Small panel shops want to load and unload their presses and laminating machines without a worker at each machine all day. They need a six-axis robot arm with a suction gripper, bolted to a stand, that takes flat, airtight panels from a low stack and presents them to the machine. A specialist maker will sell it through dealers, who set it up alone and must be able to change a motor or a gear on site with hand tools.

There is no room for a control cabinet, so arm and controller come as one unit with one mains cord. Compressed air is at hand. The hall is dusty, so no outside air may be drawn through the controller. The arm must hold its pose when the power fails.

| Need | Target or limit |
|---|---|
| Yearly volume | 1,500 |
| Payload at the tool face, gripper included | 6 kg |
| Reach, base axis to wrist centre | 920 mm |
| Panels, held lying flat with a grip of twice their weight | up to 4 kg, from 450 mm long |
| Turn of the base | ±150° |
| Speed of base / shoulder and elbow / wrist | 160 / 100 / 240 °/s |
| Sideways give at full reach | 2 mm per 100 N |
| Free passage through the tool axis, for later tools | 12 mm |
| Life with 3 kg, gripper included | 10,000 h |
| Floor room, without cord and customer's plugs | 280 x 380 mm |
| Mass | 50 kg |
| Supply | 230 V, single phase, 1,200 W |
| Surroundings | indoors, 5 to 40 °C |
| Emergency stop | ISO 10218-1; acts even if a processor fails |
| Stand | four M8 bolts on a 200 mm square |
| Existing tools | four M5 screws on a 40 mm circle; two 5 mm dowels, opposite, 19 and 20 mm from centre |

**Design reasoning**

**What the load asks of each axis**

I split the reach into 100 mm from the base axis to the shoulder, 420 mm of lower arm and 400 mm of forearm. The tool face lies 80 mm beyond the wrist centre.

The shoulder decides the drives. Stretched out, 6 kg at the tool face asks 6 x 9.81 x 0.90 = 53 N m. The links add about 84 N m by estimate, so J2 holds 137 N m. The base carries no weight about its own axis, but must swing about 14 kg m² at full reach.

**Main choices**

| Choice | Taken | Alternative | Why it loses |
|---|---|---|---|
| Shoulder motor | beside the reducer, on a belt | in line behind it | ends 52 + 34 + 12 + 110 = 208 mm from the arm's middle, against 146 mm, and blocks the axis for cables |
| Motor drives | a board on each motor | all six in the base | 9 wires x 6 = 54 through J1; at 1.5 mm each they fill 95 of 147 mm², with little room to twist |
| J2 reducer | size 25, 110 mm across | size 32, 142 mm across | its 71 mm radius runs into a cover screw's recess, 67 mm from the axis |
| J6 motor | in the forearm | behind its reducer | 90 mm of motor fills the tool passage |
| Lower arm | cast tray closed by a metal plate | tray with only a plastic cover | the cover is about thirty times less stiff than aluminium |
| Gripper | two cups | one such cup | pulls 61 N; a 4 kg panel at twice its weight needs 78 N |

**Six drives**

Each axis has a hollow strain wave reducer, whose crossed roller bearing carries the next link. A 2:1 belt drives it, at J6 by way of mitre gears, and leaves the axis free. All motors have brakes and batteryless encoders.

| Axis | Lasting need, N m | Motor through gearing, N m | Allowed lasting / peak, N m | Top speed, °/s |
|---|---|---|---|---|
| J1 | none from weight | 1.27 x 160 x 0.7 = 142 | 93 / 178 | 184 |
| J2 | 137 | 1.27 x 240 x 0.7 = 213 | 140 / 217 | 123 |
| J3 | about 47 | 0.64 x 240 x 0.7 = 108 | 105 / 217 | 119 |
| J4 | about 9 | 0.32 x 100 x 0.6 = 19 | 17 / 39 | 271 |
| J5 | about 9 | 0.32 x 100 x 0.6 = 19 | 17 / 39 | 297 |
| J6 | about 2 | 0.32 x 102 x 0.6 = 20 | 11 / 23 | 297 |

J2 and J3 are worked out for 6 kg at the tool face, J4 to J6 for 6 kg at the cups' lips, 65 mm ahead of it and 35 mm off its axis. At these speeds the motors turn at 4,500 to 5,150 rpm, the most at J6 while J5 turns too, under their 5,500 limit. At J1, 178 N m reaches full speed in about 0.25 s.

The large pulleys of J1 to J4 are wedged on with cone rings. Their screws lie along the axis, where a key reaches them. They pass 10 N m, three times the peak of 178 / (80 x 0.7) = 3.2 N m.

**A wrist with a hole through it**

The J6 belt turns a shaft inside the J5 input shaft. Two mitre gears turn the drive onto a hollow J6 shaft, and a tube with a 15 mm bore runs through it. The price is coupling: the J6 motor must also follow J5.

**Keeping the lower arm stiff**

The lower arm is a tray, open on one side for belts and wiring. A 4 mm aluminium plate on 23 M5 screws closes it to a box, and ten spring pins carry the shear without relying on friction. Openings over the motor plates' screws let belts be tensioned with the plate in place.

**Stops**

At ±150° a fixed pin and two 62° buffers would already need 424° of groove. J1 therefore pushes a sliding steel dog between buffers in the base, which allows ±170°. The two buffers on each side take 2 x 46 = 92 J against an estimated 71 to 78 J; at 48° they would take 74 J, and a loaded arm at full speed could run through them. J2 and J3 have only 8° in which to stop, so their buffers are PA6. They crush, and are renewed after a crash. J4 and J6 rely on software limits.

**Gripper**

The two Ø58 cups stand 332 mm apart on a slotted bar. At 60 kPa of vacuum each pulls π x 18² x 0.06 = 61 N through its waist. An ejector on the bar supplies both. The gripper weighs about 1 kg.

**Pieces and processes**

| Pieces | Material | Process and what it asks |
|---|---|---|
| Base, arms 1 to 5 | A356 | gravity die casting on sand cores, which form the closed rooms; draft, and a riser or chill at heavy places; seats milled |
| Arm covers | PC-ABS | moulded; 2.5 mm walls, drafted screw recesses |
| Shafts | 42CrMo4 | turned and ground; seal tracks hardened |
| Pulleys | 6061-T6 | turned, teeth milled |
| Mitre gears | sintered steel | pressed to shape, hardened, bores ground |
| Motor plates, brackets, rear and bottom plates | DC01 | laser-cut, so outlines need no tooling; zinc-plated |
| Lower arm's plate, board carrier | 5052-H32 | laser-cut; the carrier bent once |
| Stop dog and block | 42CrMo4 | milled |
| Cable sleeves | acetal | moulded |
| Tool flange | 7075-T6 | turned, drilled |
| Cups | silicone | moulded over tapped inserts |

Motors, reducers, belts, bearings, seals, power supply and ejector are bought.

**Wiring and heat**

Twelve wires run from drive to drive along the axes of J1 to J4, inside fixed sleeves that keep them off the fast shafts. Both last motors sit in the forearm, so no built-in wire crosses J5 or J6. The ejector's air and signal lines run outside the arm.

The controller slides into the base like a drawer. Its fan only stirs the inside air. By estimate 45 W warm that air by 25 K, to 65 °C in a 40 °C hall. The braking resistor sheds its heat through the bottom plate.

**Assembly and service**

Shaft, bearings and reducer are pressed together on the bench, so a dealer changes them as one cartridge. The base is closed below and takes the J1 cartridge; arm 1, pulley and motor follow. J2 and J3 repeat this, with the forearm and wrist built aside. Then come the lower arm's plate, the bus, the drawer, the covers and the gripper. A motor unit, with its slotted plate, is unscrewed from its posts with ordinary keys; at J2 and J3 the lower arm's metal plate comes off first. The brake leaves with the motor, and a slack belt also frees the joint, so for either job the service manual's first step is to prop or sling the arm.

**Check against the brief**

| Target | Verdict |
|---|---|
| 1,500 a year | to be tested in pilot production |
| 6 kg | to be tested: with the load at the tool face J2 holds 137 of 140 N m, by estimated link weights, so the links must be weighed before release; 6 kg centred more than 50 mm ahead exceeds it, the gripper with a 4 kg panel does not |
| 920 mm reach | met: 100 + 420 + 400 |
| Panels | length met, 390 mm over the cups; grip 122 N against 78 N, to be tested on real panels |
| ±150° | met: ±170° |
| Speeds | geared for 184 / 119 / 271 °/s at the slowest axis of each group; to be tested under full load |
| 2 mm per 100 N | to be tested; estimate 1.8 mm |
| 12 mm passage | met: 15 mm, once the gripper's plate is off |
| 10,000 h | to be tested: 10,000 x (87/83)³ = 11,500 h at 2,000 rpm of its input shaft, when J2 swings between level and upright; missed if always held level, about 4,800 h |
| Floor room | met: 243 x 334 mm over earth screw and bypass plug |
| 50 kg | met by estimate: 41 kg |
| 230 V, 1,200 W | met by calculation: (864 + 98) / 0.94 = 1,023 W |
| 5 to 40 °C, no outside air | no air drawn in; power supply's and boards' ratings in 65 °C air to be checked, then temperatures to be tested |
| ISO 10218-1 | to be tested: two relay channels cut power without the processors, but no safety assessment has been made |
| Holds without power | brakes on all axes; holding to be tested |
| Stand and tools | met: 10 mm holes on a 200 mm square; M5 on 40 mm, dowel holes at 19 and 20 mm |
| Hand-tool service | to be tested with a dealer |

The weak spot is the shoulder's life, about 6,000 h when swung with 6 kg. This stays open: the buyer must say how long the arm will work stretched out or fully loaded. If that asks for more, J2 needs the size 32 reducer; its seats in arms 1 and 2 must then grow, and J2's stop, 64 mm from the axis, and arm 1's front cover screw must move to make room.

design.py (build123d, millimetres) builds the pieces and their assembly, and ends with product, the parts list, where each made piece names the folder of its shop programs. Its other words: bodies: what moves as one, the first standing still; joins: how the copies of a body hold; joints: a tree, each at 0 in the pose drawn; couples: gears, screws, belts and cables; order: each copy with the way it comes from, and how far; show: about six seconds of the product at work; stands: false if it is held, hung or bolted down; mounted: what a wall, door or bench holds; yearly: how many are made in a year; spec: the ratings, loads, sizes and flows of such a product; drives: what moves each axis; tools: tool points with their payload; harnesses: wires and cables with their ends, holds and runs, cut to length. Part 1 of 4:

FILE: design.py
"""Six-axis arm, 6 kg and 920 mm, with its controller in the base and a two-cup suction gripper."""

from collections import namedtuple
from functools import cache
from math import acos, atan2, cos, degrees, hypot, pi, radians, sin, sqrt, tan

from build123d import *


X, Y, Z = Vector(1, 0, 0), Vector(0, 1, 0), Vector(0, 0, 1)
PITCH = {3: 0.5, 4: 0.7, 5: 0.8, 6: 1, 8: 1.25, 10: 1.5}
CLEAR = {3: 3.4, 4: 4.5, 5: 5.5}
LEAD = 0.5  # lead-in chamfer of seats and shafts
PLAY, TIGHT, GEAR_FIT, RING_FIT = 0.04, 0.03, 0.02, 0.01  # on a ground shaft: slip fit, press fit, press fit in a hard gear, bearing journal
RUN_OUT = 2.5  # pitches drilled under a blind thread
STOCK = 1  # cast on where a face is machined

# Holes go down from their plane; spot is the diameter of a spot face or counterbore above it, sunk its depth.
Holes = namedtuple("Holes", "name at spots d depth kind spot sunk", defaults=("drill", 0, 2 * STOCK))
# A stepped bore goes down from a machined face; each step is (diameter, depth, H7 fit).
Seat = namedtuple("Seat", "name at face steps")


def polar(r, angle):
    return r * cos(radians(angle)), r * sin(radians(angle))


def circle_of(count, d, first=None):
    return [polar(d / 2, (180 / count if first is None else first) + 360 * k / count) for k in range(count)]


def on(at, x=0, y=0, z=0):
    return at.from_local_coords((x, y, z))


def shifted(at, x=0, y=0, z=0):
    return Plane(on(at, x, y, z), at.x_dir, at.z_dir)


def flipped(at):
    return Plane(at.origin, at.x_dir, -at.z_dir)


def spun(at, angle):
    return Plane(at.origin, at.x_dir.rotate(Axis((0, 0, 0), at.z_dir), angle), at.z_dir)


# ---- Axes
SHOULDER_AHEAD, SHOULDER_HIGH, LOWER_ARM, FOREARM, WRIST = 100, 412, 420, 400, 80
FLANGE_TURN = 45
SHOULDER = Vector(0, -SHOULDER_AHEAD, SHOULDER_HIGH)
ELBOW = SHOULDER + Z * LOWER_ARM
WRIST_POINT = ELBOW - Y * FOREARM
FRAME = {"base": Plane.XY, "arm 1": Plane.XY, "arm 2": Plane(SHOULDER, Z, -X), "arm 3": Plane(ELBOW, X, Z),
         "arm 4": Plane(WRIST_POINT, Y, -X), "arm 5": Plane(WRIST_POINT, Y, -X), "flange": Plane(WRIST_POINT - Y * WRIST, X, -Y)}
GAP = 1  # between two links

# ---- Hat-type strain wave reducers; z = 0 is the flexspline's flange, the circular spline's face lies at length
Reducer = namedtuple("Reducer", "size outer ring spline length ring_pcd spline_pcd screw flex cam_from thread")
SIZE_25 = Reducer(25, 110, 20, 85, 34, 102, 77, 4, 63, 20, 11)
SIZE_20 = Reducer(20, 90, 11, 69, 19, 84, 61, 3, 50, 11, 9)
SIZE_17 = Reducer(17, 80, 11, 59, 18.5, 74, 52, 3, 43, 11, 9)
REDUCER_SCREWS = 12
O_RING, CORD = {25: 90, 20: 75, 17: 64}, 1.5  # under the flexspline, squeezed 20 %
SPLINE_O_RING, SPLINE_CORD = {25: 66, 20: 52, 17: 45}, 1  # on the circular spline, squeezed 25 %
BEARING, SMALL_BEARING = (25, 37, 7), (10, 19, 5)  # 6805 and 6800 with rubbing seals: bore, outside, width
WAVE_WASHER, WAVE_ROOM = (30, 36.6, 0.5), 1  # in the wrist it preloads each pair of 6805s with 90 N, against 63 N of the gear's thrust
# At J1 to J4 the thrust, 174 N at most either way, goes into a shoulder of each link; a steel shim is picked for 0.05 of end play.
SHIM = (30, 36.8, 1)
INNER_RING = {BEARING: 28.8, SMALL_BEARING: 12.9}
SEAL, SLEEVE_SEAL = (24, 32, 4), (18, 24, 4)
SEAL_MOUTH, SEAL_BOSS, SEAL_SHOULDER, SEAL_CONE, TUBE_CONE = 27, 40, 2, (21.5, 3), (16, 3)  # the ends of shafts and wrist tube lead into their seals as DIN 3760 asks
CAM_BORE, COLLAR, PULLEY_BORE, SHAFT_BORE, FLAT = 27, 28.6, 24, 20, 0.5
SLEEVE, SLEEVE_BORE, SLEEVE_SEAT, SLEEVE_FLANGE, SLEEVE_SUNK = 18, 15, 20, 32, 9.7
RING_WEB, SPLINE_WEB, CHEEK_WEB = 13, 12, 9  # walls behind the flexspline and the circular spline

# ---- Servo motors with brake and encoder; z = 0 is the flange, the drive board lies on the +x side
Motor = namedtuple("Motor", "watts frame body cap shaft reach pilot flange bolts board_at")
BOLTS_60, BOLTS_40 = tuple(circle_of(4, 70)), tuple(circle_of(2, 46, 45))
MOTOR_400 = Motor(400, 60, 92, 18, 14, 30, 50, 6, BOLTS_60, 52)
MOTOR_200 = Motor(200, 60, 78, 18, 14, 30, 50, 6, BOLTS_60, 52)
MOTOR_100 = Motor(100, 40, 74, 16, 8, 25, 30, 6, BOLTS_40, 48)
BOARD, BOARD_GAP = 1.6, 3
DRIVE_BOARD = {60: (76, 58), 40: (80, 40)}
DRIVE_BOARD_HOLES = {60: [(x, y) for x in (-20, 20) for y in (-16, 16)], 40: [(-30, 0), (18, 9)]}
BOARD_RESTS = [(22.5, -10), (-8, 7)]  # take the push on the small board's upright plugs
PLATE, SLOT_TRAVEL, POST = 4, 4, 12

# ---- HTD belt stages; the grooves are round, their centres lie sunk under the outside diameter, and the tips have that radius
Belt = namedtuple("Belt", "pitch small large cord groove sunk width back face wheel set_screw")
HTD_5M = Belt(5, 20, 40, 0.57, 3.2, 0.55, 9, 1.7, 10.5, 14, 4)
HTD_3M = Belt(3, 24, 48, 0.38, 2.05, 0.3, 6, 1.2, 7.5, 9, 3)
RIM, RIM_RISE, PULLEY_FLANGE, PULLEY_HUB = 1.5, 2.5, 1, 7
# At J1 to J4 a cap wedges two cone rings between shaft and pulley: with 1 kN on each of its screws they pass 10 N m, three times the peak.
CONE_RINGS, CONE_FLOOR, CLAMP_HUB = (PULLEY_BORE, 28, 6.3), 1.5, 9
CAP_D, CAP_GAP, CAP_THICK, CAP_LIP, CAP_SCREWS = 41, 1, 3, 1, circle_of(4, 35)
CAP_TOP = CLAMP_HUB + CAP_GAP + CAP_THICK


def pulley_d(belt, teeth):
    return teeth * belt.pitch / pi - 2 * belt.cord


def centres(belt, length):
    """The distance between the pulleys of a belt of that length."""
    free, step = length - belt.pitch * (belt.small + belt.large) / 2, belt.pitch * (belt.large - belt.small) / pi
    return (free + sqrt(free**2 - 2 * step**2)) / 4


# ---- Motor plates, about the motor's axis: corners, slots, the slots' direction, the cable bracket's screw
Plate = namedtuple("Plate", "motor corners slots along bracket")
BRACKET_SHEET, BRACKET_WIDE, BRACKET_HEEL, BRACKET_REACH, BRACKET_HIGH, TIE_OUT, TIE_HIGH = 1.5, 14, 7, 11, 34, 14.5, 30
TIE_SLOT, TIE_SLOT_HIGH = (6, 2.5), 26
J1_BELT, ARM_BELT, J4_BELT, WRIST_BELT = 270, 500, 210, 441
J1_CENTRES, ARM_CENTRES = centres(HTD_5M, J1_BELT), centres(HTD_5M, ARM_BELT)
J4_CENTRES, WRIST_CENTRES = centres(HTD_3M, J4_BELT), centres(HTD_3M, WRIST_BELT)
J1_PLATE = Plate(MOTOR_400, [(-32, 32), (-32, -24), (-57, -24), (-57, -78), (-8, -78), (-8, -47), (55, -47), (55, -24), (32, -24), (32, 32)],
                 [(-47, -36), (47, -36), (-49, -66)], 90, [(-TIE_OUT, -J1_CENTRES)])
ARM_PLATE = Plate(MOTOR_400, [(-34, -64), (34, -64), (34, -40), (31, -34), (31, 52), (11, 52), (11, 31), (-31, 31), (-31, -34), (-34, -40)],
                  [(-26, -54), (26, -54), (21, 42.5)], 90, [])
J4_PLATE = Plate(MOTOR_100, [(-22, -22), (9, -22), (9, -38), (31, -38), (31, 8), (58, 8), (58, 23), (31, 38), (9, 38), (9, 22), (-22, 22)],
                 [(20, -31), (20, 31)], 0, [(J4_CENTRES, TIE_OUT)])
WRIST_PLATE = Plate(MOTOR_100, [(-42, -8), (-22, -22), (22, -22), (55, -15), (55, 15), (22, 22), (-22, 22), (-42, 8)],
                    [(-32, 0), (45, -8), (45, 8)], 0, [])
PLATE_CORNER = 3

# ---- Where each reducer and motor lies in the links that carry it
J1_AT = Plane((0, 0, 248), X, Z)
ARM_REDUCERS, J4_REDUCER, J5_REDUCER, J6_REDUCER = 52, 104, 38, 50
J2_IN_ARM_1, J2_IN_ARM_2 = Plane(SHOULDER - X * ARM_REDUCERS, Z, -X), Plane.XY.offset(ARM_REDUCERS)
J3_IN_ARM_3, J3_IN_ARM_2 = Plane(-X * ARM_REDUCERS, Z, -X), shifted(J2_IN_ARM_2, LOWER_ARM)
J4_IN_ARM_3, J4_IN_ARM_4 = Plane(-Y * J4_REDUCER, Z, Y), Plane(X * (FOREARM - J4_REDUCER), -Y, X)
J5_AT, J6_AT = Plane.XY.offset(J5_REDUCER), Plane(-X * J6_REDUCER, -Z, -X)
J1_MOTOR = Plane((0, -J1_CENTRES, 325), X, -Z)
J2_MOTOR = Plane((*polar(ARM_CENTRES, 14), 96), -Y, Z)
J3_MOTOR = Plane(X * LOWER_ARM + (*polar(ARM_CENTRES, 162), J2_MOTOR.origin.Z), -Y, Z)
J4_MOTOR = Plane((J4_CENTRES, -46, 0), -X, -Y)
J5_MOTOR, J6_MOTOR = (Plane((*polar(WRIST_CENTRES, angle), 66), X, Z) for angle in (-8, 8))
RANGE = {"J1": (-170, 170), "J2": (-160, 65), "J3": (-51, 190), "J4": (-200, 200), "J5": (-125, 125), "J6": (-360 - FLANGE_TURN, 360 - FLANGE_TURN)}

# ---- End stops: a pin or block of one link runs in a groove of the other, and meets a buffer a degree beyond the range
# Squeezed by 30 % a buffer fills its groove. TPU of 60 Shore D then presses with 40 MPa, and has taken 6 J for each cm3.
# J2 and J3 have only 8 degrees to stop in. Their blunt buffers are PA6, which flows at 60 MPa and takes 19 J for each cm3; they are renewed after a crash.
Buffer = namedtuple("Buffer", "r groove wide thick arc blunt", defaults=(False,))
Groove = namedtuple("Groove", "at r wide deep start end")
LARGE_BUFFER = Buffer(64, 12, 10, 10, 62)  # 46 J at 4 kN: J1 brings 71 to 78 J against two
# 62 J at 6.6 to 9.4 kN, by +74 or -169 degrees (the links would meet at +75.5): J2 brings 34 J with its rotor, and gravity adds 18 J on the way.
SHOULDER_BUFFER = Buffer(64, 12, 10, 11, 18, True)
ELBOW_BUFFER = Buffer(50, 10, 8, 10, 18, True)  # 35 J at 240 to 340 N m, over the drive's peak: J3 brings 15 J, and gravity adds 7 J
WRIST_BUFFER = Buffer(50, 6, 5, 8, 42)  # it stops J5 from full speed with its load, input shaft and rotor
BUFFER_SUNK, OVERTRAVEL = 1, 1
STOP_PIN, STOP_PIN_IN, STOP_BOSS, SMALL_PIN, WRIST_PIN_IN, WRIST_BOSS_HIGH = (10, 40), 28, 15, (5, 20), 11, 15
# J1 turns too far for buffers in its groove: the groove's ends push the nose of a dog, which slides between buffers in the base.
DOG_WIDE, DOG_ARC, DOG_HIGH, DOG_NOSE, DOG_NOSE_ARC, DOG_NOSE_HIGH, DOG_GROOVE = 11.6, 26, 20.5, 7, 3, 10.5, (8, 10)
# J3's steel block stands on the flexspline's flange, under one of its screws; either of its two dowels bears the blow alone.
BLOCK_WIDE, BLOCK_ARC, BLOCK_HIGH, BLOCK_SEAT = 9, 30, 16, 12
BLOCK_PIN_IN, BLOCK_PINS = 10, [polar(50.5, angle) for angle in (-12, 12)]
BLOCK_PIN_HOLE = 5.1  # H7: the dowels are tight in the reducer, and the block slips over them
STOP_ANGLE = {"J1": 90, "J2": 215, "J3": -75, "J5": 0}

# ---- Mitre gears and their carriers in the wrist; a gear's origin is its cone's apex
GEAR_MODULE, GEAR_TEETH, GEAR_FACE, GEAR_BACKLASH, GEAR_FRONT, GEAR_BACK = 1.5, 32, 6, 0.1, 21.5, 29
GEAR_RIM, GEAR_LAND = 52, 27
J5_CARRIER_D, J6_CARRIER_D, CARRIER_THICK, CARRIER_BOSS, GEAR_ROOM = 72, 62, 6, 44, 54  # each flexspline's flange overlaps its carrier and holds it in
J5_BEARING_AT, J6_BEARING_AT, CROSS_COLLAR, CROSS_ROOM = 2.5, -19, 12.6, 16
J5_RING_TURN = 15  # staggers the tapped holes of the two wrist reducers

# ---- Covers: screws are (x, y, the direction in which the recess opens, and its flare if it has one)
COVER_WALL, RECESS, RECESS_DRAFT = 2.5, 10, 1.5


def ring_seat(joint, at, gear, proud, face):
    """The seat of a flexspline's flange, a ball bearing with its shim and shoulder, and the cable sleeve."""
    return Seat(f"{joint} flexspline seat", at.offset(proud), face, [(gear.outer, proud, True), (BEARING[1], proud + BEARING[2] + SHIM[2], True),
                (SLEEVE_FLANGE + 0.5, proud + SLEEVE_SUNK, False), (SLEEVE_SEAT, proud + RING_WEB + 1, True)])


def spline_seat(joint, at, gear, start, face, web=SPLINE_WEB):
    """The seat of a circular spline, a ball bearing and the shaft seal, behind a skirt that clears the reducer's screws."""
    skirt, floor = gear.ring + gear.screw + 1.5 - start, gear.length - start
    sealed = [(SEAL[1], floor + web, True), (SEAL_MOUTH, floor + web + SEAL_SHOULDER + 1, False)]
    steps = [(gear.spline, floor, True), (BEARING[1], floor + BEARING[2], True), *(sealed if web == SPLINE_WEB else [(SEAL[1], floor + web + 1, True)])]
    return Seat(f"{joint} circular spline seat", flipped(at.offset(start)), face, [(gear.outer + 1.5, skirt, False)] * (skirt > 0) + steps)


def ring_holes(joint, at, gear, depth):
    return Holes(f"{joint} flexspline screws", at, circle_of(REDUCER_SCREWS, gear.ring_pcd), gear.screw, depth, "tap")


def spline_holes(joint, at, gear, web=SPLINE_WEB):
    return Holes(f"{joint} circular spline screws", at.offset(gear.length + web - STOCK), circle_of(REDUCER_SCREWS, gear.spline_pcd),
                 CLEAR[gear.screw], web, "drill", 10)


def post_holes(joint, motor_at, plate, under=False):
    """The posts of a motor plate; under: they stand on the shaft's side."""
    at, spots = (flipped(motor_at.offset(PLATE)), [(x, -y) for x, y in plate.slots]) if under else (motor_at, plate.slots)
    return Holes(f"{joint} motor plate screws", at, spots, 4, 12 if plate is WRIST_PLATE else 10, "tap", POST + 2)


def cover_holes(name, at, screws):
    return Holes(name, at, [s[:2] for s in screws], 4, 7, "tap")


def user_holes(at, apart=20):
    return Holes("user holes", at, [(-apart / 2, 0), (apart / 2, 0)] if apart else [(0, 0)], 4, 7, "tap")


def buffer_inset(buffer):
    """The angle from the centre of a groove's end to the middle of the buffer that lies against it."""
    return buffer.arc / 2 - degrees((buffer.groove - buffer.wide) / 2 / buffer.r)


def buffered(at, buffer, angles, striker, layers=1):
    """The groove for a striker of that length, whose middle runs between the angles, with a buffer beyond each."""
    more = degrees((striker + buffer.wide) / 2 / buffer.r) + buffer.arc / 2 + buffer_inset(buffer)
    return Groove(at, buffer.r, buffer.groove, layers * buffer.thick + BUFFER_SUNK, min(angles) - more, max(angles) + more)


def swing(joint, more=0):
    return RANGE[joint][0] - OVERTRAVEL - more, RANGE[joint][1] + OVERTRAVEL + more


# ---- Base
FOOT_HALF, FOOT_FRONT, FOOT_DATUM, FOOT_HIGH, FOOT_CROWN, FOOT_RELIEF, FOOT_CORNER, DATUM_HALF = 120, -105, -110, 17, 21, 3, 10, 50
BOLT_SQUARE, BOLT_FRONT = 200, -80
BASE_R, BASE_BACK, BASE_SHOULDER, BASE_TOP, BASE_WALL, BASE_FLOOR, NECK_R, NECK_TOP = 90, 173.5, 211, 223.5, 8, 14, 75, 260
BOTTOM_PLATE, BOTTOM_SHEET, BOTTOM_SINK, SHEET = 195, 2.5, 6.8, 1.5
FOOT_PADS = [[(68, FOOT_FRONT - 5), (FOOT_HALF + 5, FOOT_FRONT - 5), (FOOT_HALF + 5, -42), (98, -42), (68, -80)],
             [(68, 95), (FOOT_HALF + 5, 95), (FOOT_HALF + 5, BASE_BACK + 5), (68, BASE_BACK + 5)]]
REAR = Plane(Y * BASE_BACK, -X, Y)
REAR_OPENING = (-78, 16, 78, 208)
UNDER = Plane((0, 0, 0), -X, -Z)
BASE_SEATS = [ring_seat("J1", J1_AT, SIZE_25, NECK_TOP - J1_AT.origin.Z, 2 * NECK_R)]
BASE_PADS = [Plane((s * (BASE_R + 2), 50, 55), Z, X * s) for s in (-1, 1)]
J1_RING = ring_holes("J1", J1_AT, SIZE_25, RING_WEB + 2)
DOG_POCKET = buffered(BASE_SEATS[0].at, LARGE_BUFFER, [STOP_ANGLE["J1"]], radians(DOG_ARC) * LARGE_BUFFER.r + DOG_WIDE, layers=2)
REAR_SCREWS = Holes("rear plate screws", REAR, [(0, 215), (0, 9), *[(s * u, v) for s in (-1, 1) for u, v in ((79, 212), (84, 149), (84, 79), (84, 9))]], 4, 8, "tap")
BOTTOM_SCREWS = Holes("bottom plate screws", UNDER.offset(-FOOT_RELIEF), circle_of(6, 184, 30), 3, 7, "tap")
EARTH_SCREW = Holes("earth screw", Plane((FOOT_HALF - 11, 157, FOOT_HIGH), X, Z), [(0, 0)], 4, 10, "tap")
SIDE_EARTH_SCREW = Holes("earth screw in the edge", Plane((FOOT_HALF, 151, 9), Y, X), [(0, 0)], 4, 10, "tap")
FLOOR_BOLTS = Holes("floor bolts, M8", UNDER.offset(STOCK), [(s * BOLT_SQUARE / 2, BOLT_FRONT + k * BOLT_SQUARE) for s in (-1, 1) for k in (0, 1)], 10, FOOT_HIGH + 2)
BASE_HOLES = [J1_RING, REAR_SCREWS, BOTTOM_SCREWS, EARTH_SCREW, SIDE_EARTH_SCREW, FLOOR_BOLTS, *map(user_holes, BASE_PADS),
              Holes("locating pins", UNDER, [(-104, -65), (104, -65)], 6, FOOT_HIGH + 1, "ream")]

# ---- Rear plate and controller drawer: places on the rear plate are as seen from behind
REAR_OUTLINE = [(-89, 4), (89, 4), (89, 210), (77, 220), (-77, 220), (-89, 210)]
PORTS = {"emergency": (-27, 171.5, 13, 54), "outputs": (-25, 127.5, 12, 29), "inputs": (-25, 91.5, 12, 39),
         "memory": (-3.5, 165, 9, 16), "pc": (-5.5, 141, 13, 14), "lan": (-6.5, 118, 16, 18), "fieldbus": (-6, 55, 16, 44)}
PENDANT_AT, PENDANT_HOLE, HOOD_AT, CLAMP_AT, RESET_AT, TRIGGER_AT = (-60, 150), 20, (-49, 50), (-60, 112), (-2, 180), (-2, 190)
INLET_AT, INLET, CLAMP_LOOP = (-36, 50), (10, 23), (0, -11, 6)  # the inlet lies under the hood
# There two screws draw the halves of a cord grip shut, whose ribs squeeze the cord's jacket by 15 %
GRIP_AT, GRIP_HALF, GRIP_SCREWS, MAINS_CORD, GRIP_RIBS = (-67, 47), (10, 27, 6), [(0, -10), (0, 10)], 9.4, 8
BLANK_AT, BLANK, BLANK_SCREWS = (-6, 55), (25, 66), [(0, 28), (3, -28)]
INLET_COVER, INLET_COVER_WALL, INLET_COVER_SCREWS = (54, 40, 34), 2, [(11, 26), (-20, -26)]
LAMPS_AT, LAMP_BOARD, LAMP_HOLES = (48, 111), (30, 70), [(8, -30), (8, 30)]
LAMPS = [(1, -19.5), (1, -6.5), (1, 6.5), (1, 19.5), (-11, -19.5), (-11, -6.5)]
DRAWER_X, DRAWER_SHEET, DRAWER_FRONT, DRAWER_LOW, DRAWER_HIGH, DRAWER_FLANGE = -9, 3, -45, 18, 206, 23
DRAWER = Plane(X * DRAWER_X, Y, X)
DRAWER_STUDS = [(24, 30), (24, 160), (24, 194)]
GROMMETS, GROMMET = [(150, 48), (8, 140), (8, 172), (-24, 180)], 24
STANDOFF, STANDOFF_D, SPACER = 10, 4.2, 20
CONTROL_AT = shifted(DRAWER, BASE_BACK - 0.5, 72, STANDOFF - DRAWER_SHEET)
IO_AT = CONTROL_AT.offset(BOARD + SPACER)
CONTROL_BOARD, IO_BOARD = (130, 128), (84, 128)
IO_HOLES = [(x, y) for x in (-22, -78) for y in (6, 122)]
CONTROL_HOLES = IO_HOLES + [(-124, 6), (-124, 122)]
POWER_AT, POWER_BOARD = Plane((DRAWER_X - STANDOFF, 88, 164), -Y, -X), (-72, -35, 60, 35)
POWER_HOLES = [(x, y) for x in (-55, 55) for y in (-30, 30)]
SUPPLY_AT, SUPPLY = Plane((DRAWER_X - DRAWER_SHEET, 30, 75), -Y, -X), (170, 98, 41)
SUPPLY_HOLES = [(x, y) for x in (-62, 62) for y in (-38, 38)]
RESISTOR_AT, RESISTOR, RESISTOR_HOLES = Plane((28, 0, FOOT_RELIEF), Y, Z), (90, 40, 20), [(-52, 0), (52, 0)]  # on the bottom plate

# ---- Arm 1. Rows: front and back point (y, z), the crown of the domed side, how far front and back have turned from round to flat
DRUM_R, DRUM_LEAN, DRUM_EDGE, ARM_1_WALL = 75, 52, 60, 6.5
ARM_1_ROWS = [((-75, 266), (75, 292), 75, 0, 0), ((-82, 286), (67, 328), 76, 0.25, 0.2), ((-98, 308), (45, 371), 82, 0.6, 0.6),
              ((-122, 332), (5, 421), 90, 0.9, 0.95)]
DRUM_CROWN, DRUM_FACE, DRUM_RING, DRUM_SEAM = 92, 75.5, 118, 28
ARM_1_SEAM = Plane(SHOULDER, X, (0, *polar(1, 60))).offset(DRUM_SEAM)
# The arm's weight pulls at the back of the J2 boss: there it blends into a gusset along the rim
RING_BLEND, GUSSET_THICK, GUSSET_CORNER = 20, 10, 12
GUSSET = [(-90, 30), (-40, 30), (-40, 57), (-59, 68), (-61, 110), (-90, 170)]
ARM_1_SCREWS = [(-61, -61, 270), (56, -61, 270), (79, 55, 0), (0, 155, 90), (-66, 72, 180)]
ARM_1_SEATS = [spline_seat("J1", J1_AT, SIZE_25, NECK_TOP + GAP - J1_AT.origin.Z, 2 * NECK_R - 4),
               ring_seat("J2", J2_IN_ARM_1, SIZE_25, DRUM_FACE - ARM_REDUCERS, DRUM_RING)]
J1_SPLINE, J2_RING = spline_holes("J1", J1_AT, SIZE_25), ring_holes("J2", J2_IN_ARM_1, SIZE_25, RING_WEB + 2)
J1_POSTS = post_holes("J1", J1_MOTOR, J1_PLATE, under=True)
ARM_1_COVER = cover_holes("cover screws", ARM_1_SEAM, ARM_1_SCREWS)
J1_GROOVE = Groove(ARM_1_SEATS[0].at, LARGE_BUFFER.r, *DOG_GROOVE, *(turn - STOP_ANGLE["J1"] for turn in swing("J1", DOG_NOSE_ARC / 2)))
J2_STOP = Holes("J2 stop pin", ARM_1_SEATS[1].at, [polar(SHOULDER_BUFFER.r, STOP_ANGLE["J2"])], STOP_PIN[0], STOP_PIN_IN, "ream")
ARM_1_HOLES = [J1_SPLINE, J2_RING, J1_POSTS, ARM_1_COVER, J2_STOP]

# ---- Arm 2: x along it, y to the back, z toward its cover
BEAM_FACE, BEAM_RIM, BEAM_WALL, BEAM_LIP, ELBOW_R, ELBOW_FACE = 89, 114, 5.5, 6.5, 58.5, 67
BEAM_FRONT, BEAM_BACK = (248, -123, -110), (246, -39, 150)  # arcs of the bend: centre and radius
BULGE_LOW, BULGE_HIGH, BULGE_WALL = (177, 39, 59), (256, 49, 55), 4
BULGE_FLARE = [(BEAM_FACE + 0.5, 33), (85, 21), (78, 11.5), (70, 5), (60, 1.3), (51, 0)]  # z, how far both ends flare
BULGE_END = Plane((216, 0, -22), (cos(radians(8)), 0, sin(radians(8))), (-sin(radians(8)), 0, cos(radians(8))))
BULGE_CROWN = [(0, 0), (9, 2), (17, 8), (23, 18), (27, 29)]  # rise, inset
ARM_2_CROWN = [(0, 0), (9, 5), (18, 14), (26, 27), (31, 42), (32.3, 52)]
ARM_2_SEAM = Plane.XY.offset(BEAM_RIM)
ARM_2_SCREWS = [(-19, -64, 253), (121, -37, 284), (246, -5, 270), (339, -28, 252), (440, -50, 285),
                (-47, 47, 135), (104, 82, 98), (255, 102, 87), (358, 77, 70), (440, 50, 75)]
ARM_2_PADS = [Plane((x, y, BEAM_RIM - 6.5), (*polar(1, way + 90), 0), (*polar(1, way), 0))
              for x, y, way in ((20, -74, 284), (402, -59, 252), (-12, 75.5, 98), (440, 60, 75))]
ARM_2_SEATS = [spline_seat("J2", J2_IN_ARM_2, SIZE_25, DRUM_FACE + GAP - ARM_REDUCERS, 2 * DRUM_R - 3),
               spline_seat("J3", J3_IN_ARM_2, SIZE_25, ELBOW_FACE + GAP - ARM_REDUCERS, 2 * ELBOW_R - 1)]
J2_SPLINE, J3_SPLINE = spline_holes("J2", J2_IN_ARM_2, SIZE_25), spline_holes("J3", J3_IN_ARM_2, SIZE_25)
J3_PLATE_AT = Plane(J3_MOTOR.origin, Y, Z)
J2_POSTS, J3_POSTS = post_holes("J2", J2_MOTOR, ARM_PLATE), post_holes("J3", J3_PLATE_AT, ARM_PLATE)
ARM_2_COVER = cover_holes("cover screws", ARM_2_SEAM, ARM_2_SCREWS)
ARM_2_COVER_HOLE = 5.2  # room for the long moulding's shrinkage and heat
ARM_2_BRACKETS = Holes("cable bracket screws", Plane.XY.offset(103), [(54, TIE_OUT), (LOWER_ARM - 54, TIE_OUT)], 4, 8, "tap", POST + 6)
J2_GROOVE = buffered(ARM_2_SEATS[0].at, SHOULDER_BUFFER, [turn - STOP_ANGLE["J2"] for turn in swing("J2")], STOP_PIN[0])
J3_GROOVE = buffered(ARM_2_SEATS[1].at.offset(-ARM_2_SEATS[1].steps[0][1]), ELBOW_BUFFER, [-turn - STOP_ANGLE["J3"] for turn in swing("J3")], radians(BLOCK_ARC) * ELBOW_BUFFER.r + BLOCK_WIDE)
# A plate over the belts closes the tray to a box
BRACE_AT, BRACE_SHEET, BRACE_INSET, BRACE_LUG = ARM_2_SEAM.offset(2), 4, 7.5, 11
BRACE_LUGS = [(-25, 54, 115), (-60, 0, 180), (-36, -48, 233), (12, -59, 282), (50, -48, 286), (90, -37, 286), (138, -24, 286), (204, -5, 286),
              (299, -8, 252), (324, -16, 252), (363, -29, 252), (420, -45, 270), (463, -25, 330), (463, 25, 30), (420, 49, 80), (381, 61, 73), (336, 75, 73),
              (274, 93, 80), (190, 89, 98), (150, 84, 98), (87, 74, 98), (54, 69, 98), (20, 64, 98)]
BRACE_SCREWS = Holes("brace screws", BRACE_AT, [lug[:2] for lug in BRACE_LUGS], 5, 9, "tap", BRACE_LUG + 3)
# J1's peak shears each seam with 36 N/mm. Spring pins take that without the screws' friction (3.6 kN and 150 MPa on a hole), and bring a lifted brace back to its place.
BRACE_PIN = (6, 12)
BRACE_PIN_LUGS = [(31, -53, 286), (157, -19, 286), (216, -1, 285), (311, -12, 252), (398, -41, 252), (400, 55, 73), (286, 91, 75), (230, 94, 96), (170, 86, 98), (70, 71, 98)]
BRACE_PINS = Holes("brace pins", BRACE_AT, [lug[:2] for lug in BRACE_PIN_LUGS], BRACE_PIN[0], BRACE_PIN[1] - BRACE_SHEET + 1, "drill", BRACE_LUG + 3)
BRACE_PIN_HOLES = Holes("pin holes", Plane.XY.offset(BRACE_SHEET), BRACE_PINS.spots, BRACE_PIN[0], BRACE_SHEET + 1)
BRACE_WINDOWS = [[(144, -11), (196, 1), (196, 64), (144, 64)], [(226, -30), (283, -30), (283, 25), (226, 25)]]
BRACE_PULLEY_HOLE, BRACE_KEY_HOLE = 42, 8
FIXTURE_HOLES = Holes("fixture holes in the stop grooves", Plane.XY.offset(100), [polar(J2_GROOVE.r, a) for a in (-33, -20, -6, 157, 206)]
                      + [(LOWER_ARM + x, y) for x, y in (polar(J3_GROOVE.r, a) for a in (-8, 8, 130, 145, 227))], CLEAR[5], 14)
ARM_2_HOLES = [FIXTURE_HOLES, J2_SPLINE, J3_SPLINE, J2_POSTS, J3_POSTS, ARM_2_COVER, ARM_2_BRACKETS, BRACE_SCREWS, BRACE_PINS, *map(user_holes, ARM_2_PADS)]

# ---- Arm 3. Sections: from, ridge, to, half height, half height of the flat side, its bulge
FOREARM_R, ARM_3_FRONT, ARM_3_WALL, ARM_3_BLEND = 60, 95, 5, 6
ARM_3_SEAM = Plane((-FOREARM_R, 83, 0), (1, -1, 0), (1, 1, 0))
ARM_3_ROUND = (-FOREARM_R, 0, FOREARM_R, FOREARM_R, 24, 5)
ARM_3_ROWS = [(0, (0, 85, 197, 60, 26, 4)), (20, (6, 85, 186, 59.4, 26, 4)), (40, (22, 87, 173, 58.2, 26, 4)), (58, (47, 93, 161, 55.4, 26, 4)),
              (74, (80, 105, 150, 48, 25, 3)), (86, (106, 119, 141, 36, 23, 2)), (91, (119, 125, 135, 26, 19, 1))]
ARM_3_SCREWS = [(17, 0, 180), (161, 39, 80, 11), (161, -39, 280, 11)]
ARM_3_PAD = Plane((71, -78, 0), Z, (*polar(1, -26), 0))
ARM_3_SEATS = [ring_seat("J3", J3_IN_ARM_3, SIZE_25, ELBOW_FACE - ARM_REDUCERS, 2 * ELBOW_R),
               spline_seat("J4", J4_IN_ARM_3, SIZE_20, J4_REDUCER - ARM_3_FRONT, 2 * FOREARM_R)]
J3_RING, J4_SPLINE = ring_holes("J3", J3_IN_ARM_3, SIZE_25, RING_WEB + 2), spline_holes("J4", J4_IN_ARM_3, SIZE_20)
J4_POSTS = post_holes("J4", J4_MOTOR, J4_PLATE, under=True)
ARM_3_COVER = cover_holes("cover screws", ARM_3_SEAM, ARM_3_SCREWS)
ARM_3_HOLES = [J3_RING, J4_SPLINE, J4_POSTS, ARM_3_COVER, user_holes(ARM_3_PAD)]

# ---- Arm 4: x from the wrist to the elbow, z toward the cheek. Rows: x, the cheek side's corner (z, y) and crown, the top, the short cover's edge
ARM_4_BACK, ARM_4_COLLAR, ARM_4_WALL, WRIST_R = FOREARM - ARM_3_FRONT - GAP, 6, 5, 55
CHEEK, CHEEK_FLOOR, LONG_SEAM, SHORT_SEAM = 58, 65, Plane.XY.offset(70), Plane(-Z * 35, X, -Z)
ARM_4_ROWS = [(185, 75, 56, 95, 60, 57), (215, 73, 55, 88, 60, 56), (240, 68, 52, 77, 60, 54), (260, 60, 46, 69, 59.8, 52),
              (280, 52, 40, 63, 59.5, 50), (299, 47, 36, 59, 59, 48)]
NOSE_X, NOSE_LEAN, NOSE_BLEND, NOSE_CROWN = 110, 22, 30, 3  # the slanted front wall
MOTOR_WINDOW, J4_BOSS = (142, -45.5, 202, 45.5), 96
LONG_ROWS = [(0, 55, 255), (8, 54, 238), (15, 52, 222), (21, 47, 206), (25, 40, 188)]  # rise, half width, the back end
SHORT_ROWS = [(0, 0, 127, 56.5, 47.5), (12, 9, 131, 53, 40), (22, 17, 136, 43, 29), (28, 22, 142, 30, 18), (30, 24, 149, 12, 7)]  # rise at front and back, the front end, half widths
LONG_SCREWS = [(x, s * y, s * 90) for x, y in ((-13, 47), (103, 49), (218, 47)) for s in (-1, 1)]
SHORT_SCREWS = [(x, s * y, s * way) for x, y, way in ((139, 49, 90), (219, 48, 90), (289, 41, 90)) for s in (-1, 1)]
ARM_4_PADS = [(Plane((250, -FOREARM_R - 1.5, 0), Z, -Y), 20), (Plane((280, -FOREARM_R - 1.5, 0), Z, -Y), 0)]
ARM_4_SEATS = [ring_seat("J4", J4_IN_ARM_4, SIZE_20, ARM_4_BACK - J4_IN_ARM_4.origin.X, 2 * FOREARM_R),
               spline_seat("J5", J5_AT, SIZE_20, SIZE_20.length - 3, SIZE_20.spline + 7, CHEEK_WEB)]
J4_RING, J5_SPLINE = ring_holes("J4", J4_IN_ARM_4, SIZE_20, 6), spline_holes("J5", J5_AT, SIZE_20, CHEEK_WEB)
J5_POSTS, J6_POSTS = post_holes("J5", J5_MOTOR, WRIST_PLATE), post_holes("J6", J6_MOTOR, WRIST_PLATE)
LONG_COVER, SHORT_COVER = cover_holes("long cover screws", LONG_SEAM, LONG_SCREWS), cover_holes("short cover screws", SHORT_SEAM, SHORT_SCREWS)
J5_STOP = Holes("J5 stop pin", flipped(Plane.XY.offset(CHEEK)), [polar(WRIST_BUFFER.r, -STOP_ANGLE["J5"])], SMALL_PIN[0], WRIST_PIN_IN, "ream")
ARM_4_HOLES = [J4_RING, J5_SPLINE, J5_POSTS, J6_POSTS, J5_STOP, LONG_COVER, SHORT_COVER, *(user_holes(*pad) for pad in ARM_4_PADS)]

# ---- Arm 5 and flange
WRIST_FACE, WRIST_EDGE, BARREL_R, BARREL_BACK, FLANGE_RIM = 15, 14, 45, 10, 6.5
BARREL_FRONT = WRIST - FLANGE_RIM - GAP
J5_DEPTH, J6_DEPTH = CHEEK - GAP - J5_REDUCER, BARREL_FRONT - J6_REDUCER
ARM_5_SEATS = [Seat("J5 flexspline seat", J5_AT.offset(J5_DEPTH), 2 * WRIST_R, [(SIZE_20.outer, J5_DEPTH, True), (J5_CARRIER_D, J5_DEPTH + CARRIER_THICK, True),
                    (GEAR_ROOM, CHEEK - GAP - WRIST_FACE - 3, False)]),
               Seat("J6 flexspline seat", J6_AT.offset(J6_DEPTH), 2 * BARREL_R, [(SIZE_17.outer, J6_DEPTH, True), (J6_CARRIER_D, J6_DEPTH + CARRIER_THICK, True),
                    (GEAR_ROOM, BARREL_FRONT - BARREL_BACK - 6, False), (SLEEVE_SEAL[1], BARREL_FRONT - BARREL_BACK - 2, True), (SLEEVE + 1, BARREL_FRONT - BARREL_BACK + 1, False)])]
J5_RING, J6_RING = ring_holes("J5", spun(J5_AT, J5_RING_TURN), SIZE_20, 6), ring_holes("J6", J6_AT, SIZE_17, 6)
J5_GROOVE = buffered(ARM_5_SEATS[0].at, WRIST_BUFFER, [STOP_ANGLE["J5"] - turn for turn in swing("J5")], SMALL_PIN[0])
ARM_5_HOLES = [J5_RING, J6_RING, Holes("user holes", Plane(Z * WRIST_FACE, X, -Z), [(x, y) for x in (5, 15) for y in (-34, 34)], 4, 7, "tap")]
FLANGE_THICK, FLANGE_RECESS, FLANGE_RECESS_DEEP, FLANGE_MOUTH, TOOL_PCD, SPLINE_TURN = WRIST - J6_REDUCER - SIZE_17.length, 30, 2, 22, 40, -6
FLANGE_SCREWS = Holes("circular spline screws", Plane.XY.offset(-3.3), circle_of(REDUCER_SCREWS, SIZE_17.spline_pcd, SPLINE_TURN), CLEAR[3], FLANGE_THICK - 3.3, "drill", 6, 3.3)
DOWELS = (-19, 20)
FLANGE_HOLES = [FLANGE_SCREWS, Holes("tool screws", Plane.XY, circle_of(4, TOOL_PCD), 5, 8, "tap"),
                Holes("dowel holes", Plane.XY, [(x, 0) for x in DOWELS], 5, 5, "ream")]

# ---- Gripper, on the flange's face: x across, y up, z forward
TOOL_PLATE, TOOL_PLATE_THICK, TOOL_PLATE_UP, TOOL_PLATE_CORNER = 120, 12, 15, 4
BAR, BAR_LENGTH, BAR_X, BAR_UP = 25, 426, -15, 53
BAR_SLOT, BAR_LIP, BAR_ROOM, BAR_CORE, BAR_WEB, BAR_BORE = 6, 2, 13, 9, 1.2, 4.2
BAR_AT = Plane((BAR_X, BAR_UP, TOOL_PLATE_THICK + BAR / 2), X, Z)
TOOL_SCREWS = Holes("flange screws", Plane.XY.offset(TOOL_PLATE_THICK - 6.5), circle_of(4, TOOL_PCD, 0), CLEAR[5], 6.5, "drill", 9, 6.5)
BAR_SCREWS = Holes("bar screws", Plane(Z * 5.5, -X, -Z), [(-45, BAR_UP), (45, BAR_UP)], CLEAR[4], 7.5, "drill", 8, 5.5)
TOOL_DOWELS = Holes("dowel holes", Plane((0, 0, 0), X, -Z), [polar(r, -FLANGE_TURN) for r in DOWELS], 5, 5.5, "ream")
TOOL_PLATE_HOLES = [TOOL_SCREWS, BAR_SCREWS, TOOL_DOWELS]
CUPS_APART, CUP_DROP, CUP_D, CUP_HIGH = 332, 9, 58, 24
HOLDER, HOLDER_EAR, HOLDER_SCREW = (30, 17, 14), 6.5, 15  # along the bar, under it, along the stem
HOLDER_TONGUE = (BAR_SLOT - 0.2, 1.8)  # keys the holder in the bar's slot
STEM_THREAD, STEM_HEX, STEM_HEX_LONG, STEM_BORE = 10, 14, 10, 4.2
INSERT_HUB, INSERT_LONG, INSERT_PLATE, INSERT_THICK = 15, 9, 30, 2


# ======== Sketch and feature helpers

def outline(at, corners, radius=0):
    face = Face(Wire.make_polygon([on(at, *c) for c in corners]))
    return face.fillet_2d(radius, face.vertices()) if radius else face


def oblong(at, x0, y0, x1, y1, radius=0):
    return outline(at, [(x0, y0), (x1, y0), (x1, y1), (x0, y1)], radius)


def curves(at, spans):
    """A face bounded by lines (two points), arcs (three) and Bezier curves (four)."""
    draw = {2: Edge.make_line, 3: Edge.make_three_point_arc, 4: Edge.make_bezier}
    return Face(Wire([draw[len(span)](*(on(at, *p) for p in span)) for span in spans]))


def mirrored(spans):
    return spans + [[(x, -y) for x, y in reversed(span)] for span in reversed(spans)]


def quadrant(start, corner, end, full=0.5523):
    """A quarter ellipse inside that corner."""
    toward = lambda p: tuple(a + (b - a) * full for a, b in zip(p, corner))
    return [start, toward(start), toward(end), end]


def wrapped(at, circles, inset=0):
    """The face inside a band laid anticlockwise round circles (x, y, r); it passes inside those of negative radius."""
    circles = [(x, y, r - inset) for x, y, r in circles]
    pairs = list(zip(circles, circles[1:] + circles[:1]))
    normals = [degrees(atan2(b[1] - a[1], b[0] - a[0]) - acos((a[2] - b[2]) / hypot(b[0] - a[0], b[1] - a[1]))) for a, b in pairs]
    rim = lambda c, angle: (c[0] + polar(c[2], angle)[0], c[1] + polar(c[2], angle)[1])
    spans = []
    for k, (a, b) in enumerate(pairs):
        sweep = (normals[k] - normals[k - 1]) % 360 - 360 * (a[2] < 0)
        spans += [[rim(a, normals[k] - sweep * part) for part in (1, 0.5, 0)], [rim(a, normals[k]), rim(b, normals[k])]]
    return curves(at, spans)


def inside(profile, wall):
    """A crown's (rise, inset) rows, a wall further in; the first row stays in its plane."""
    rows = []
    for k, (rise, inset) in enumerate(profile):
        (a, p), (b, q) = profile[max(k - 1, 0)], profile[min(k + 1, len(profile) - 1)]
        slope = atan2(q - p, b - a)
        rows.append((rise, inset + wall / cos(slope)) if k == 0 else (rise - wall * (1 if k == len(profile) - 1 else sin(slope)), inset + wall * cos(slope)))
    return rows


def turned(profile, at=Plane.XY, mode=Mode.ADD):
    """Revolves (radius, z) corners about the plane's normal."""
    revolve(Face(Wire.make_polygon([on(at, r, 0, z) for r, z in profile])), Axis(at.origin, at.z_dir), mode=mode)


def rods(at, spots, d, z0, z1):
    return [Solid.make_cylinder(d / 2, z1 - z0, shifted(at, x, y, z0)) for x, y in spots]


def rod(at, d, z0, z1):
    return rods(at, [(0, 0)], d, z0, z1)[0]


def slab(face, at, thick):
    return Solid.extrude(face, at.z_dir * thick)


def drill(*groups):
    for g in groups:
        if g.spot:
            add(rods(g.at, g.spots, g.spot, 0, g.sunk), mode=Mode.SUBTRACT)
        cutters = rods(g.at, g.spots, g.d, -g.depth, 0)
        if g.kind == "tap":
            cutters += rods(g.at, g.spots, g.d - PITCH[g.d], -g.depth - RUN_OUT * PITCH[g.d], -g.depth)
        if g.kind == "ream":
            cutters += rods(g.at, g.spots, g.d - 0.2, -g.depth - 0.6, -g.depth)
        add(cutters, mode=Mode.SUBTRACT)


def bore(*seats):
    for seat in seats:
        profile, top = [(0, 0)], 0
        for d, depth, fit in seat.steps:
            profile += [(d / 2 + LEAD, -top), (d / 2, -top - LEAD)] if fit else [(d / 2, -top)]
            profile.append((d / 2, -depth))
            top = depth
        turned(profile + [(0, -top)], seat.at, Mode.SUBTRACT)


def posts(holes, length):
    """Cast posts under spot-faced holes."""
    return rods(holes.at, holes.spots, holes.spot - 2, -length, STOCK)


def bosses(*groups):
    """Cast bosses behind blind holes in a wall."""
    return [boss for g in groups for boss in rods(g.at, g.spots, 2.25 * g.d, -g.depth - 5, 0)]


def pad(at, apart=20, d=11, deep=5):
    """A drafted pad for user holes."""
    if not apart:
        return Solid.make_cone(d / 2 + deep / 8, d / 2, deep, at.offset(-deep))
    ends = [(-apart / 2, 0, d / 2), (apart / 2, 0, d / 2)]
    return Solid.make_loft([wrapped(at.offset(-z), ends, -z / 8).outer_wire() for z in (deep, 0)], ruled=True)


def lugs(at, screws, d, z0, z1, draft=0):
    """Round-nosed bodies that run outward from cover screws: their recesses, and the bosses round and under them."""
    bodies = []
    for x, y, way, *flare in screws:
        ends = [(x, y, d / 2), (x + polar(25, way)[0], y + polar(25, way)[1], d / 2 + 1 + sum(flare))]
        bodies.append(Solid.make_loft([wrapped(at.offset(z), ends, (z0 - z) * tan(radians(draft))).outer_wire() for z in (z0, z1)], ruled=True))
    return bodies


def seal_boss(at, gear):
    return rod(at, SEAL_BOSS, 0, gear.length + SPLINE_WEB + SEAL_SHOULDER)


def arc_slot(at, r, wide, start, end):
    """A face along an arc, with round ends."""
    ends, half, middle = [polar(r, start), polar(r, end)], wide / 2, (start + end) / 2
    tips = [tuple(a + b for a, b in zip(p, polar(half, angle))) for p, angle in zip(ends, (start - 90, end + 90))]
    outer, inner = ([polar(r + s * half, angle) for angle in (start, middle, end)] for s in (1, -1))
    return curves(at, [outer, [outer[2], tips[1], inner[2]], inner[::-1], [inner[0], tips[0], outer[0]]])


def stop_groove(groove):
    at, r, wide, deep, start, end = groove
    return slab(arc_slot(at, r, wide, start, end), at, -deep)


def casting(skin, room, seats, holes, *grooves):
    with BuildPart() as link:
        add(skin)
        add(room, mode=Mode.SUBTRACT)
        bore(*seats)
        for groove in grooves:
            add(stop_groove(groove), mode=Mode.SUBTRACT)
        drill(*holes)
    return link.part


def cover_bodies(shape, screws, high):
    """A cover's outside with its screw recesses, and its room with their bosses."""
    with BuildPart() as outer:
        add(shape(0))
        add(lugs(Plane.XY, screws, RECESS, COVER_WALL, high, RECESS_DRAFT), mode=Mode.SUBTRACT)
    with BuildPart() as room:
        add(shape(COVER_WALL))
        add(lugs(Plane.XY, screws, RECESS + 4, -1, high, RECESS_DRAFT), mode=Mode.SUBTRACT)
    return outer.part, max(room.solids(), key=lambda s: s.volume)


def cover(bodies, screws, hole=CLEAR[4]):
    outer, *hollows = bodies
    with BuildPart() as shell:
        add(outer)
        add(hollows, mode=Mode.SUBTRACT)
        add(rods(Plane.XY, [screw[:2] for screw in screws], hole, 0, COVER_WALL), mode=Mode.SUBTRACT)
    return shell.part


# ======== Base

def base_plan(r, z, back=BASE_BACK):
    return curves(Plane.XY.offset(z), [[(-r, 0), (0, -r), (r, 0)], [(r, 0), (r, back)], [(r, back), (-r, back)], [(-r, back), (-r, 0)]])


def roof(ridge, fall):
    """All above a ridge along y, from which the top falls to both sides for draft."""
    return slab(outline(Plane.XZ.offset(-200), [(-130, ridge - fall), (0, ridge), (130, ridge - fall), (130, ridge + 30), (-130, ridge + 30)]), Plane.XZ, 400)

@cache
def base_skin():
    low = Plane.XY.offset(FOOT_RELIEF)
    plan = [(3 - FOOT_HALF, FOOT_FRONT), (0, FOOT_FRONT - 2), (FOOT_HALF, FOOT_FRONT), (FOOT_HALF, BASE_BACK), (3 - FOOT_HALF, BASE_BACK)]
    with BuildPart() as foot:
        extrude([outline(Plane.XY, [(s * x, y) for x, y in corners], 6) for corners in FOOT_PADS for s in (-1, 1)], FOOT_RELIEF, dir=Z)
        extrude(outline(Plane.XY, plan, FOOT_CORNER), FOOT_RELIEF, dir=Z, mode=Mode.INTERSECT)
        extrude(outline(low, plan, FOOT_CORNER), FOOT_CROWN, dir=Z)
        extrude([oblong(low, -DATUM_HALF, FOOT_DATUM, DATUM_HALF, 0, 2), oblong(low, -FOOT_HALF, -DATUM_HALF, -BASE_R, DATUM_HALF, 2)], FOOT_CROWN, dir=Z)
        add(roof(FOOT_CROWN, 3), mode=Mode.SUBTRACT)
    with BuildPart() as skin:
        extrude(base_plan(BASE_R, FOOT_RELIEF), BASE_SHOULDER - FOOT_RELIEF, dir=Z)
        loft([base_plan(BASE_R, BASE_SHOULDER), base_plan(BASE_R - 17, BASE_SHOULDER + 14)], ruled=True)
        add(roof(BASE_TOP, 2.5), mode=Mode.SUBTRACT)
        fillet([e for e in skin.edges().filter_by_position(Axis.Z, BASE_SHOULDER - 0.1, BASE_SHOULDER + 0.1) if e.center().Y < BASE_BACK - 1], 6)
        turned([(0, BASE_SHOULDER), (NECK_R + 7, BASE_SHOULDER), (NECK_R, 230), (NECK_R, NECK_TOP), (0, NECK_TOP)])
        add(foot.part)
        fillet([e for e in skin.edges().filter_by_position(Axis.Z, FOOT_HIGH, FOOT_CROWN) if abs(hypot((e @ 0.5).X, min((e @ 0.5).Y, 0)) - BASE_R) < 0.01], 8)
        add([pad(at) for at in BASE_PADS])
        for s in (-1, 1):
            seat = Plane((s * BOLT_SQUARE / 2, 0, FOOT_HIGH), (s, 0, -0.012), (s * 0.012, 0, 1))
            for y, half, inward in ((BOLT_FRONT + 7, 17, 12), (BOLT_FRONT + BOLT_SQUARE, 10.5, 11), (EARTH_SCREW.at.origin.Y, 6, 5))[:2 + (s > 0)]:
                extrude(outline(shifted(seat, 0, s * y), [(-inward, -half), (30, -half - 1), (30, half + 1), (-inward, half)], 5), 12, dir=Z, mode=Mode.SUBTRACT)
            wall = Plane((s * BASE_R, BOLT_FRONT + BOLT_SQUARE, FOOT_HIGH), Y * s, X * s)
            loft([oblong(wall.offset(-3), -15, 3, 15, 34), oblong(wall.offset(9), -33, 2.5, 33, 46)], ruled=True, mode=Mode.SUBTRACT)
    return skin.part


@cache
def base_room():
    """The controller's room, with grooved ribs for the drawer"""
    r, ceiling, web = BASE_R - BASE_WALL, BASE_TOP - BASE_WALL - 1, J1_AT.origin.Z - RING_WEB
    middle = DRAWER_X - DRAWER_SHEET / 2
    with BuildPart() as room:
        loft([base_plan(radius, z, BASE_BACK - 12) for radius, z in ((r, BASE_FLOOR), (r, ceiling - 7), (r - 8, ceiling))], ruled=True)
        turned([(0, 0), (r - 1, 0), (r - 1, BASE_FLOOR + 1), (66, BASE_FLOOR + 1), (66, web - 6), (60, web), (0, web)])
        extrude(oblong(REAR.offset(2), *REAR_OPENING, 8), 16, dir=-Y)
        for z0, z1 in ((BASE_FLOOR, DRAWER_LOW + 4), (DRAWER_HIGH - 4, ceiling)):
            extrude([oblong(Plane.XY.offset(z0), middle + x, 90, middle + x + 5, 140, 2) for x in (-7.5, 2.5)], z1 - z0, dir=Z, mode=Mode.SUBTRACT)
        add(bosses(*map(user_holes, BASE_PADS)), mode=Mode.SUBTRACT)
    return room.part


def make_base():
    return casting(base_skin(), base_room(), BASE_SEATS, BASE_HOLES, DOG_POCKET)


# ======== Arm 1

def arm_1_section(front, back, crown, flat_front, flat_back, wall, half=False):
    """A section of the leaning neck: a circle at the foot, a D with one domed side at the drum."""
    a, b = Vector(0, *front), Vector(0, *back)
    at, h, left, right = Plane((a + b) / 2, X, X.cross(b - a)), (b - a).length / 2 - wall, NECK_R - wall, crown - wall
    edge, corner, handle = DRUM_EDGE - wall * 0.4, left - 1.5, 4 / 3 * tan(pi / 16)
    flat = [[(right, 0), (right, 0.5 * h), (right - 6, 0.88 * h), (edge, h - 1)], [(edge * k / 3, h - k / 3) for k in (3, 2, 1, 0)],
            [(-corner * k / 3, h - 0.4 * k) for k in range(4)], [(-corner, h - 1.2), (0.4 - left, 2 * h / 3), (-left, h / 3), (-left, 0)]]
    sides = []
    for share in (flat_back, flat_front):
        spans = []
        for k, span in enumerate(flat):
            (c0, s0), (c1, s1) = polar(1, 45 * k), polar(1, 45 * k + 45)
            arc = [(c0, s0), (c0 - handle * s0, s0 + handle * c0), (c1 + handle * s1, s1 - handle * c1), (c1, s1)]
            spans.append([(c * (right if k < 2 else left) * (1 - share) + x * share, s * h * (1 - share) + y * share) for (c, s), (x, y) in zip(arc, span)])
        sides.append(spans)
    return curves(at, sides[0] + ([[(-left, 0), (right, 0)]] if half else mirrored(sides[1])[4:]))


@cache
def arm_1_body(wall):
    dy, dz = polar(DRUM_R, DRUM_LEAN)
    drum = ((SHOULDER.Y - dy, SHOULDER.Z - dz), (SHOULDER.Y + dy, SHOULDER.Z + dz), DRUM_CROWN, 1, 1)
    foot = ((-NECK_R, NECK_TOP + 4), (NECK_R, NECK_TOP + 4), NECK_R, 0, 0)
    with BuildPart() as body:
        loft([arm_1_section(*row, wall) for row in (*ARM_1_ROWS, drum)])
        loft([arm_1_section(*row, wall) for row in (foot, ARM_1_ROWS[0])], ruled=True)
        revolve(arm_1_section(*drum, wall, half=True), Axis(SHOULDER, X), 180)
    return body.part


def below(at, height=0):
    return slab(oblong(at.offset(height), -400, -400, 400, 400), at, -400)


def ring_blend(clear=0):
    """The round between the back of the J2 boss and the rim."""
    high = DRUM_SEAM + RING_BLEND
    back = sqrt((DRUM_RING / 2 + RING_BLEND) ** 2 - high**2)
    with BuildPart() as blend:
        with BuildSketch(Plane(SHOULDER, ARM_1_SEAM.y_dir, X)):
            Polygon((0, 0), (back, 0), (back, high), align=None)
            with Locations((back, high)):
                Circle(RING_BLEND - clear, mode=Mode.SUBTRACT)
        extrude(amount=-DRUM_CROWN)
    return blend.part


@cache
def arm_1_gusset():
    with BuildPart() as gusset:
        add([below(ARM_1_SEAM), ring_blend()])
        extrude(outline(ARM_1_SEAM.offset(-GUSSET_THICK), GUSSET, GUSSET_CORNER), GUSSET_THICK + RING_BLEND, dir=ARM_1_SEAM.z_dir, mode=Mode.INTERSECT)
    return gusset.part


@cache
def arm_1_skin():
    foot, ring = ARM_1_SEATS
    with BuildPart() as skin:
        add([below(ARM_1_SEAM), arm_1_gusset()])
        add(arm_1_body(0), mode=Mode.INTERSECT)
        add([rod(foot.at, foot.face, -5, 0), rod(J2_IN_ARM_1, DRUM_RING, -RING_WEB, ring.steps[0][1]), *rods(ring.at, J2_STOP.spots, STOP_BOSS, -4, 0)])
    return skin.part


@cache
def arm_1_room():
    floor = J1_AT.offset(SIZE_25.length + SPLINE_WEB)
    with BuildPart() as room:
        add(arm_1_body(ARM_1_WALL))
        add(below(ARM_1_SEAM, -4), mode=Mode.INTERSECT)
        extrude(room.faces().filter_by(ARM_1_SEAM), 6)
        add(below(floor), mode=Mode.SUBTRACT)
        add([rod(J2_IN_ARM_1, DRUM_RING, -RING_WEB, 30), seal_boss(J1_AT, SIZE_25), *posts(J1_POSTS, 35), *bosses(J2_STOP)], mode=Mode.SUBTRACT)
        add(lugs(ARM_1_SEAM, ARM_1_SCREWS, POST, -13, 3), mode=Mode.SUBTRACT)
        add(arm_1_gusset(), mode=Mode.SUBTRACT)
    return max(room.solids(), key=lambda s: s.volume)


def make_arm_1():
    return casting(arm_1_skin(), arm_1_room(), ARM_1_SEATS, ARM_1_HOLES, J1_GROOVE)


def arm_1_dome(wall):
    with BuildPart() as dome:
        add(arm_1_body(wall).moved(ARM_1_SEAM.location.inverse()))
        add(below(Plane.XY), mode=Mode.SUBTRACT)
    return dome.part


def arm_1_cover_bodies():
    with BuildPart() as notch:
        add([rod(J2_IN_ARM_1, DRUM_RING + 1, -RING_WEB - 1, 30), ring_blend(0.5)])
    return (*cover_bodies(arm_1_dome, ARM_1_SCREWS, 55), notch.part.moved(ARM_1_SEAM.location.inverse()))


def make_arm_1_cover():
    return cover(arm_1_cover_bodies(), ARM_1_SCREWS)


# ======== Arm 2

def beam_plan(z, inset, lip=BEAM_LIP):
    return wrapped(Plane.XY.offset(z), [(0, 0, DRUM_R), BEAM_FRONT, *((LOWER_ARM + x, 0, ELBOW_R + 1.5) for x in (0, lip)), BEAM_BACK], inset)


def bulge_section(at, inset, flare=0):
    """The motor bulge's outline, its ends drawn out where they blend into the beam."""
    (x0, y0, r0), (x1, y1, r1) = BULGE_LOW, BULGE_HIGH
    length, r0, r1 = hypot(x1 - x0, y1 - y0), r0 - inset, r1 - inset
    at = Plane(on(at, x0 - at.origin.X, y0), at.x_dir * (x1 - x0) + at.y_dir * (y1 - y0), at.z_dir)
    low, high = -r0 - flare, length + r1 + flare
    return curves(at, mirrored([quadrant((high, 0), (high, r1), (length, r1)), [(length, r1), (0, r0)], quadrant((0, r0), (low, r0), (low, 0))]))


def bulge(wall):
    flare = [bulge_section(Plane.XY.offset(z + wall * 1.4), wall + (BEAM_FACE - z) / 50, out) for z, out in BULGE_FLARE]
    crown = [bulge_section(BULGE_END.offset(-rise), inset + 2) for rise, inset in inside(BULGE_CROWN, wall)]
    with BuildPart() as body:
        loft(flare)
        loft([flare[-1], crown[0]], ruled=True)
        loft(crown)
    return body.part


@cache
def arm_2_skin():
    with BuildPart() as skin:
        loft([beam_plan(BEAM_FACE, 2.4, 1), beam_plan(BEAM_FACE + 2, 0.5, 1), beam_plan(BEAM_RIM - 10, 0.2), beam_plan(BEAM_RIM, 0)], ruled=True)
        add([bulge(0), *rods(BRACE_AT, BRACE_SCREWS.spots + BRACE_PINS.spots, BRACE_LUG, -3, 0)])
        for seat in ARM_2_SEATS:
            deep = seat.at.origin.Z - BEAM_FACE - 4
            turned([(0, 0), (seat.face / 2, 0), (seat.face / 2 + 0.5, deep), (0, deep)], seat.at)
        for at in ARM_2_PADS:
            up = at.y_dir.Z
            loft([oblong(Plane(at.origin + Z * z, at.x_dir * up, Z), -half, out, half, 8, 2) for z, half, out in ((-6, 15, 0.15), (6.5, 17, 0))], ruled=True)
    return skin.part
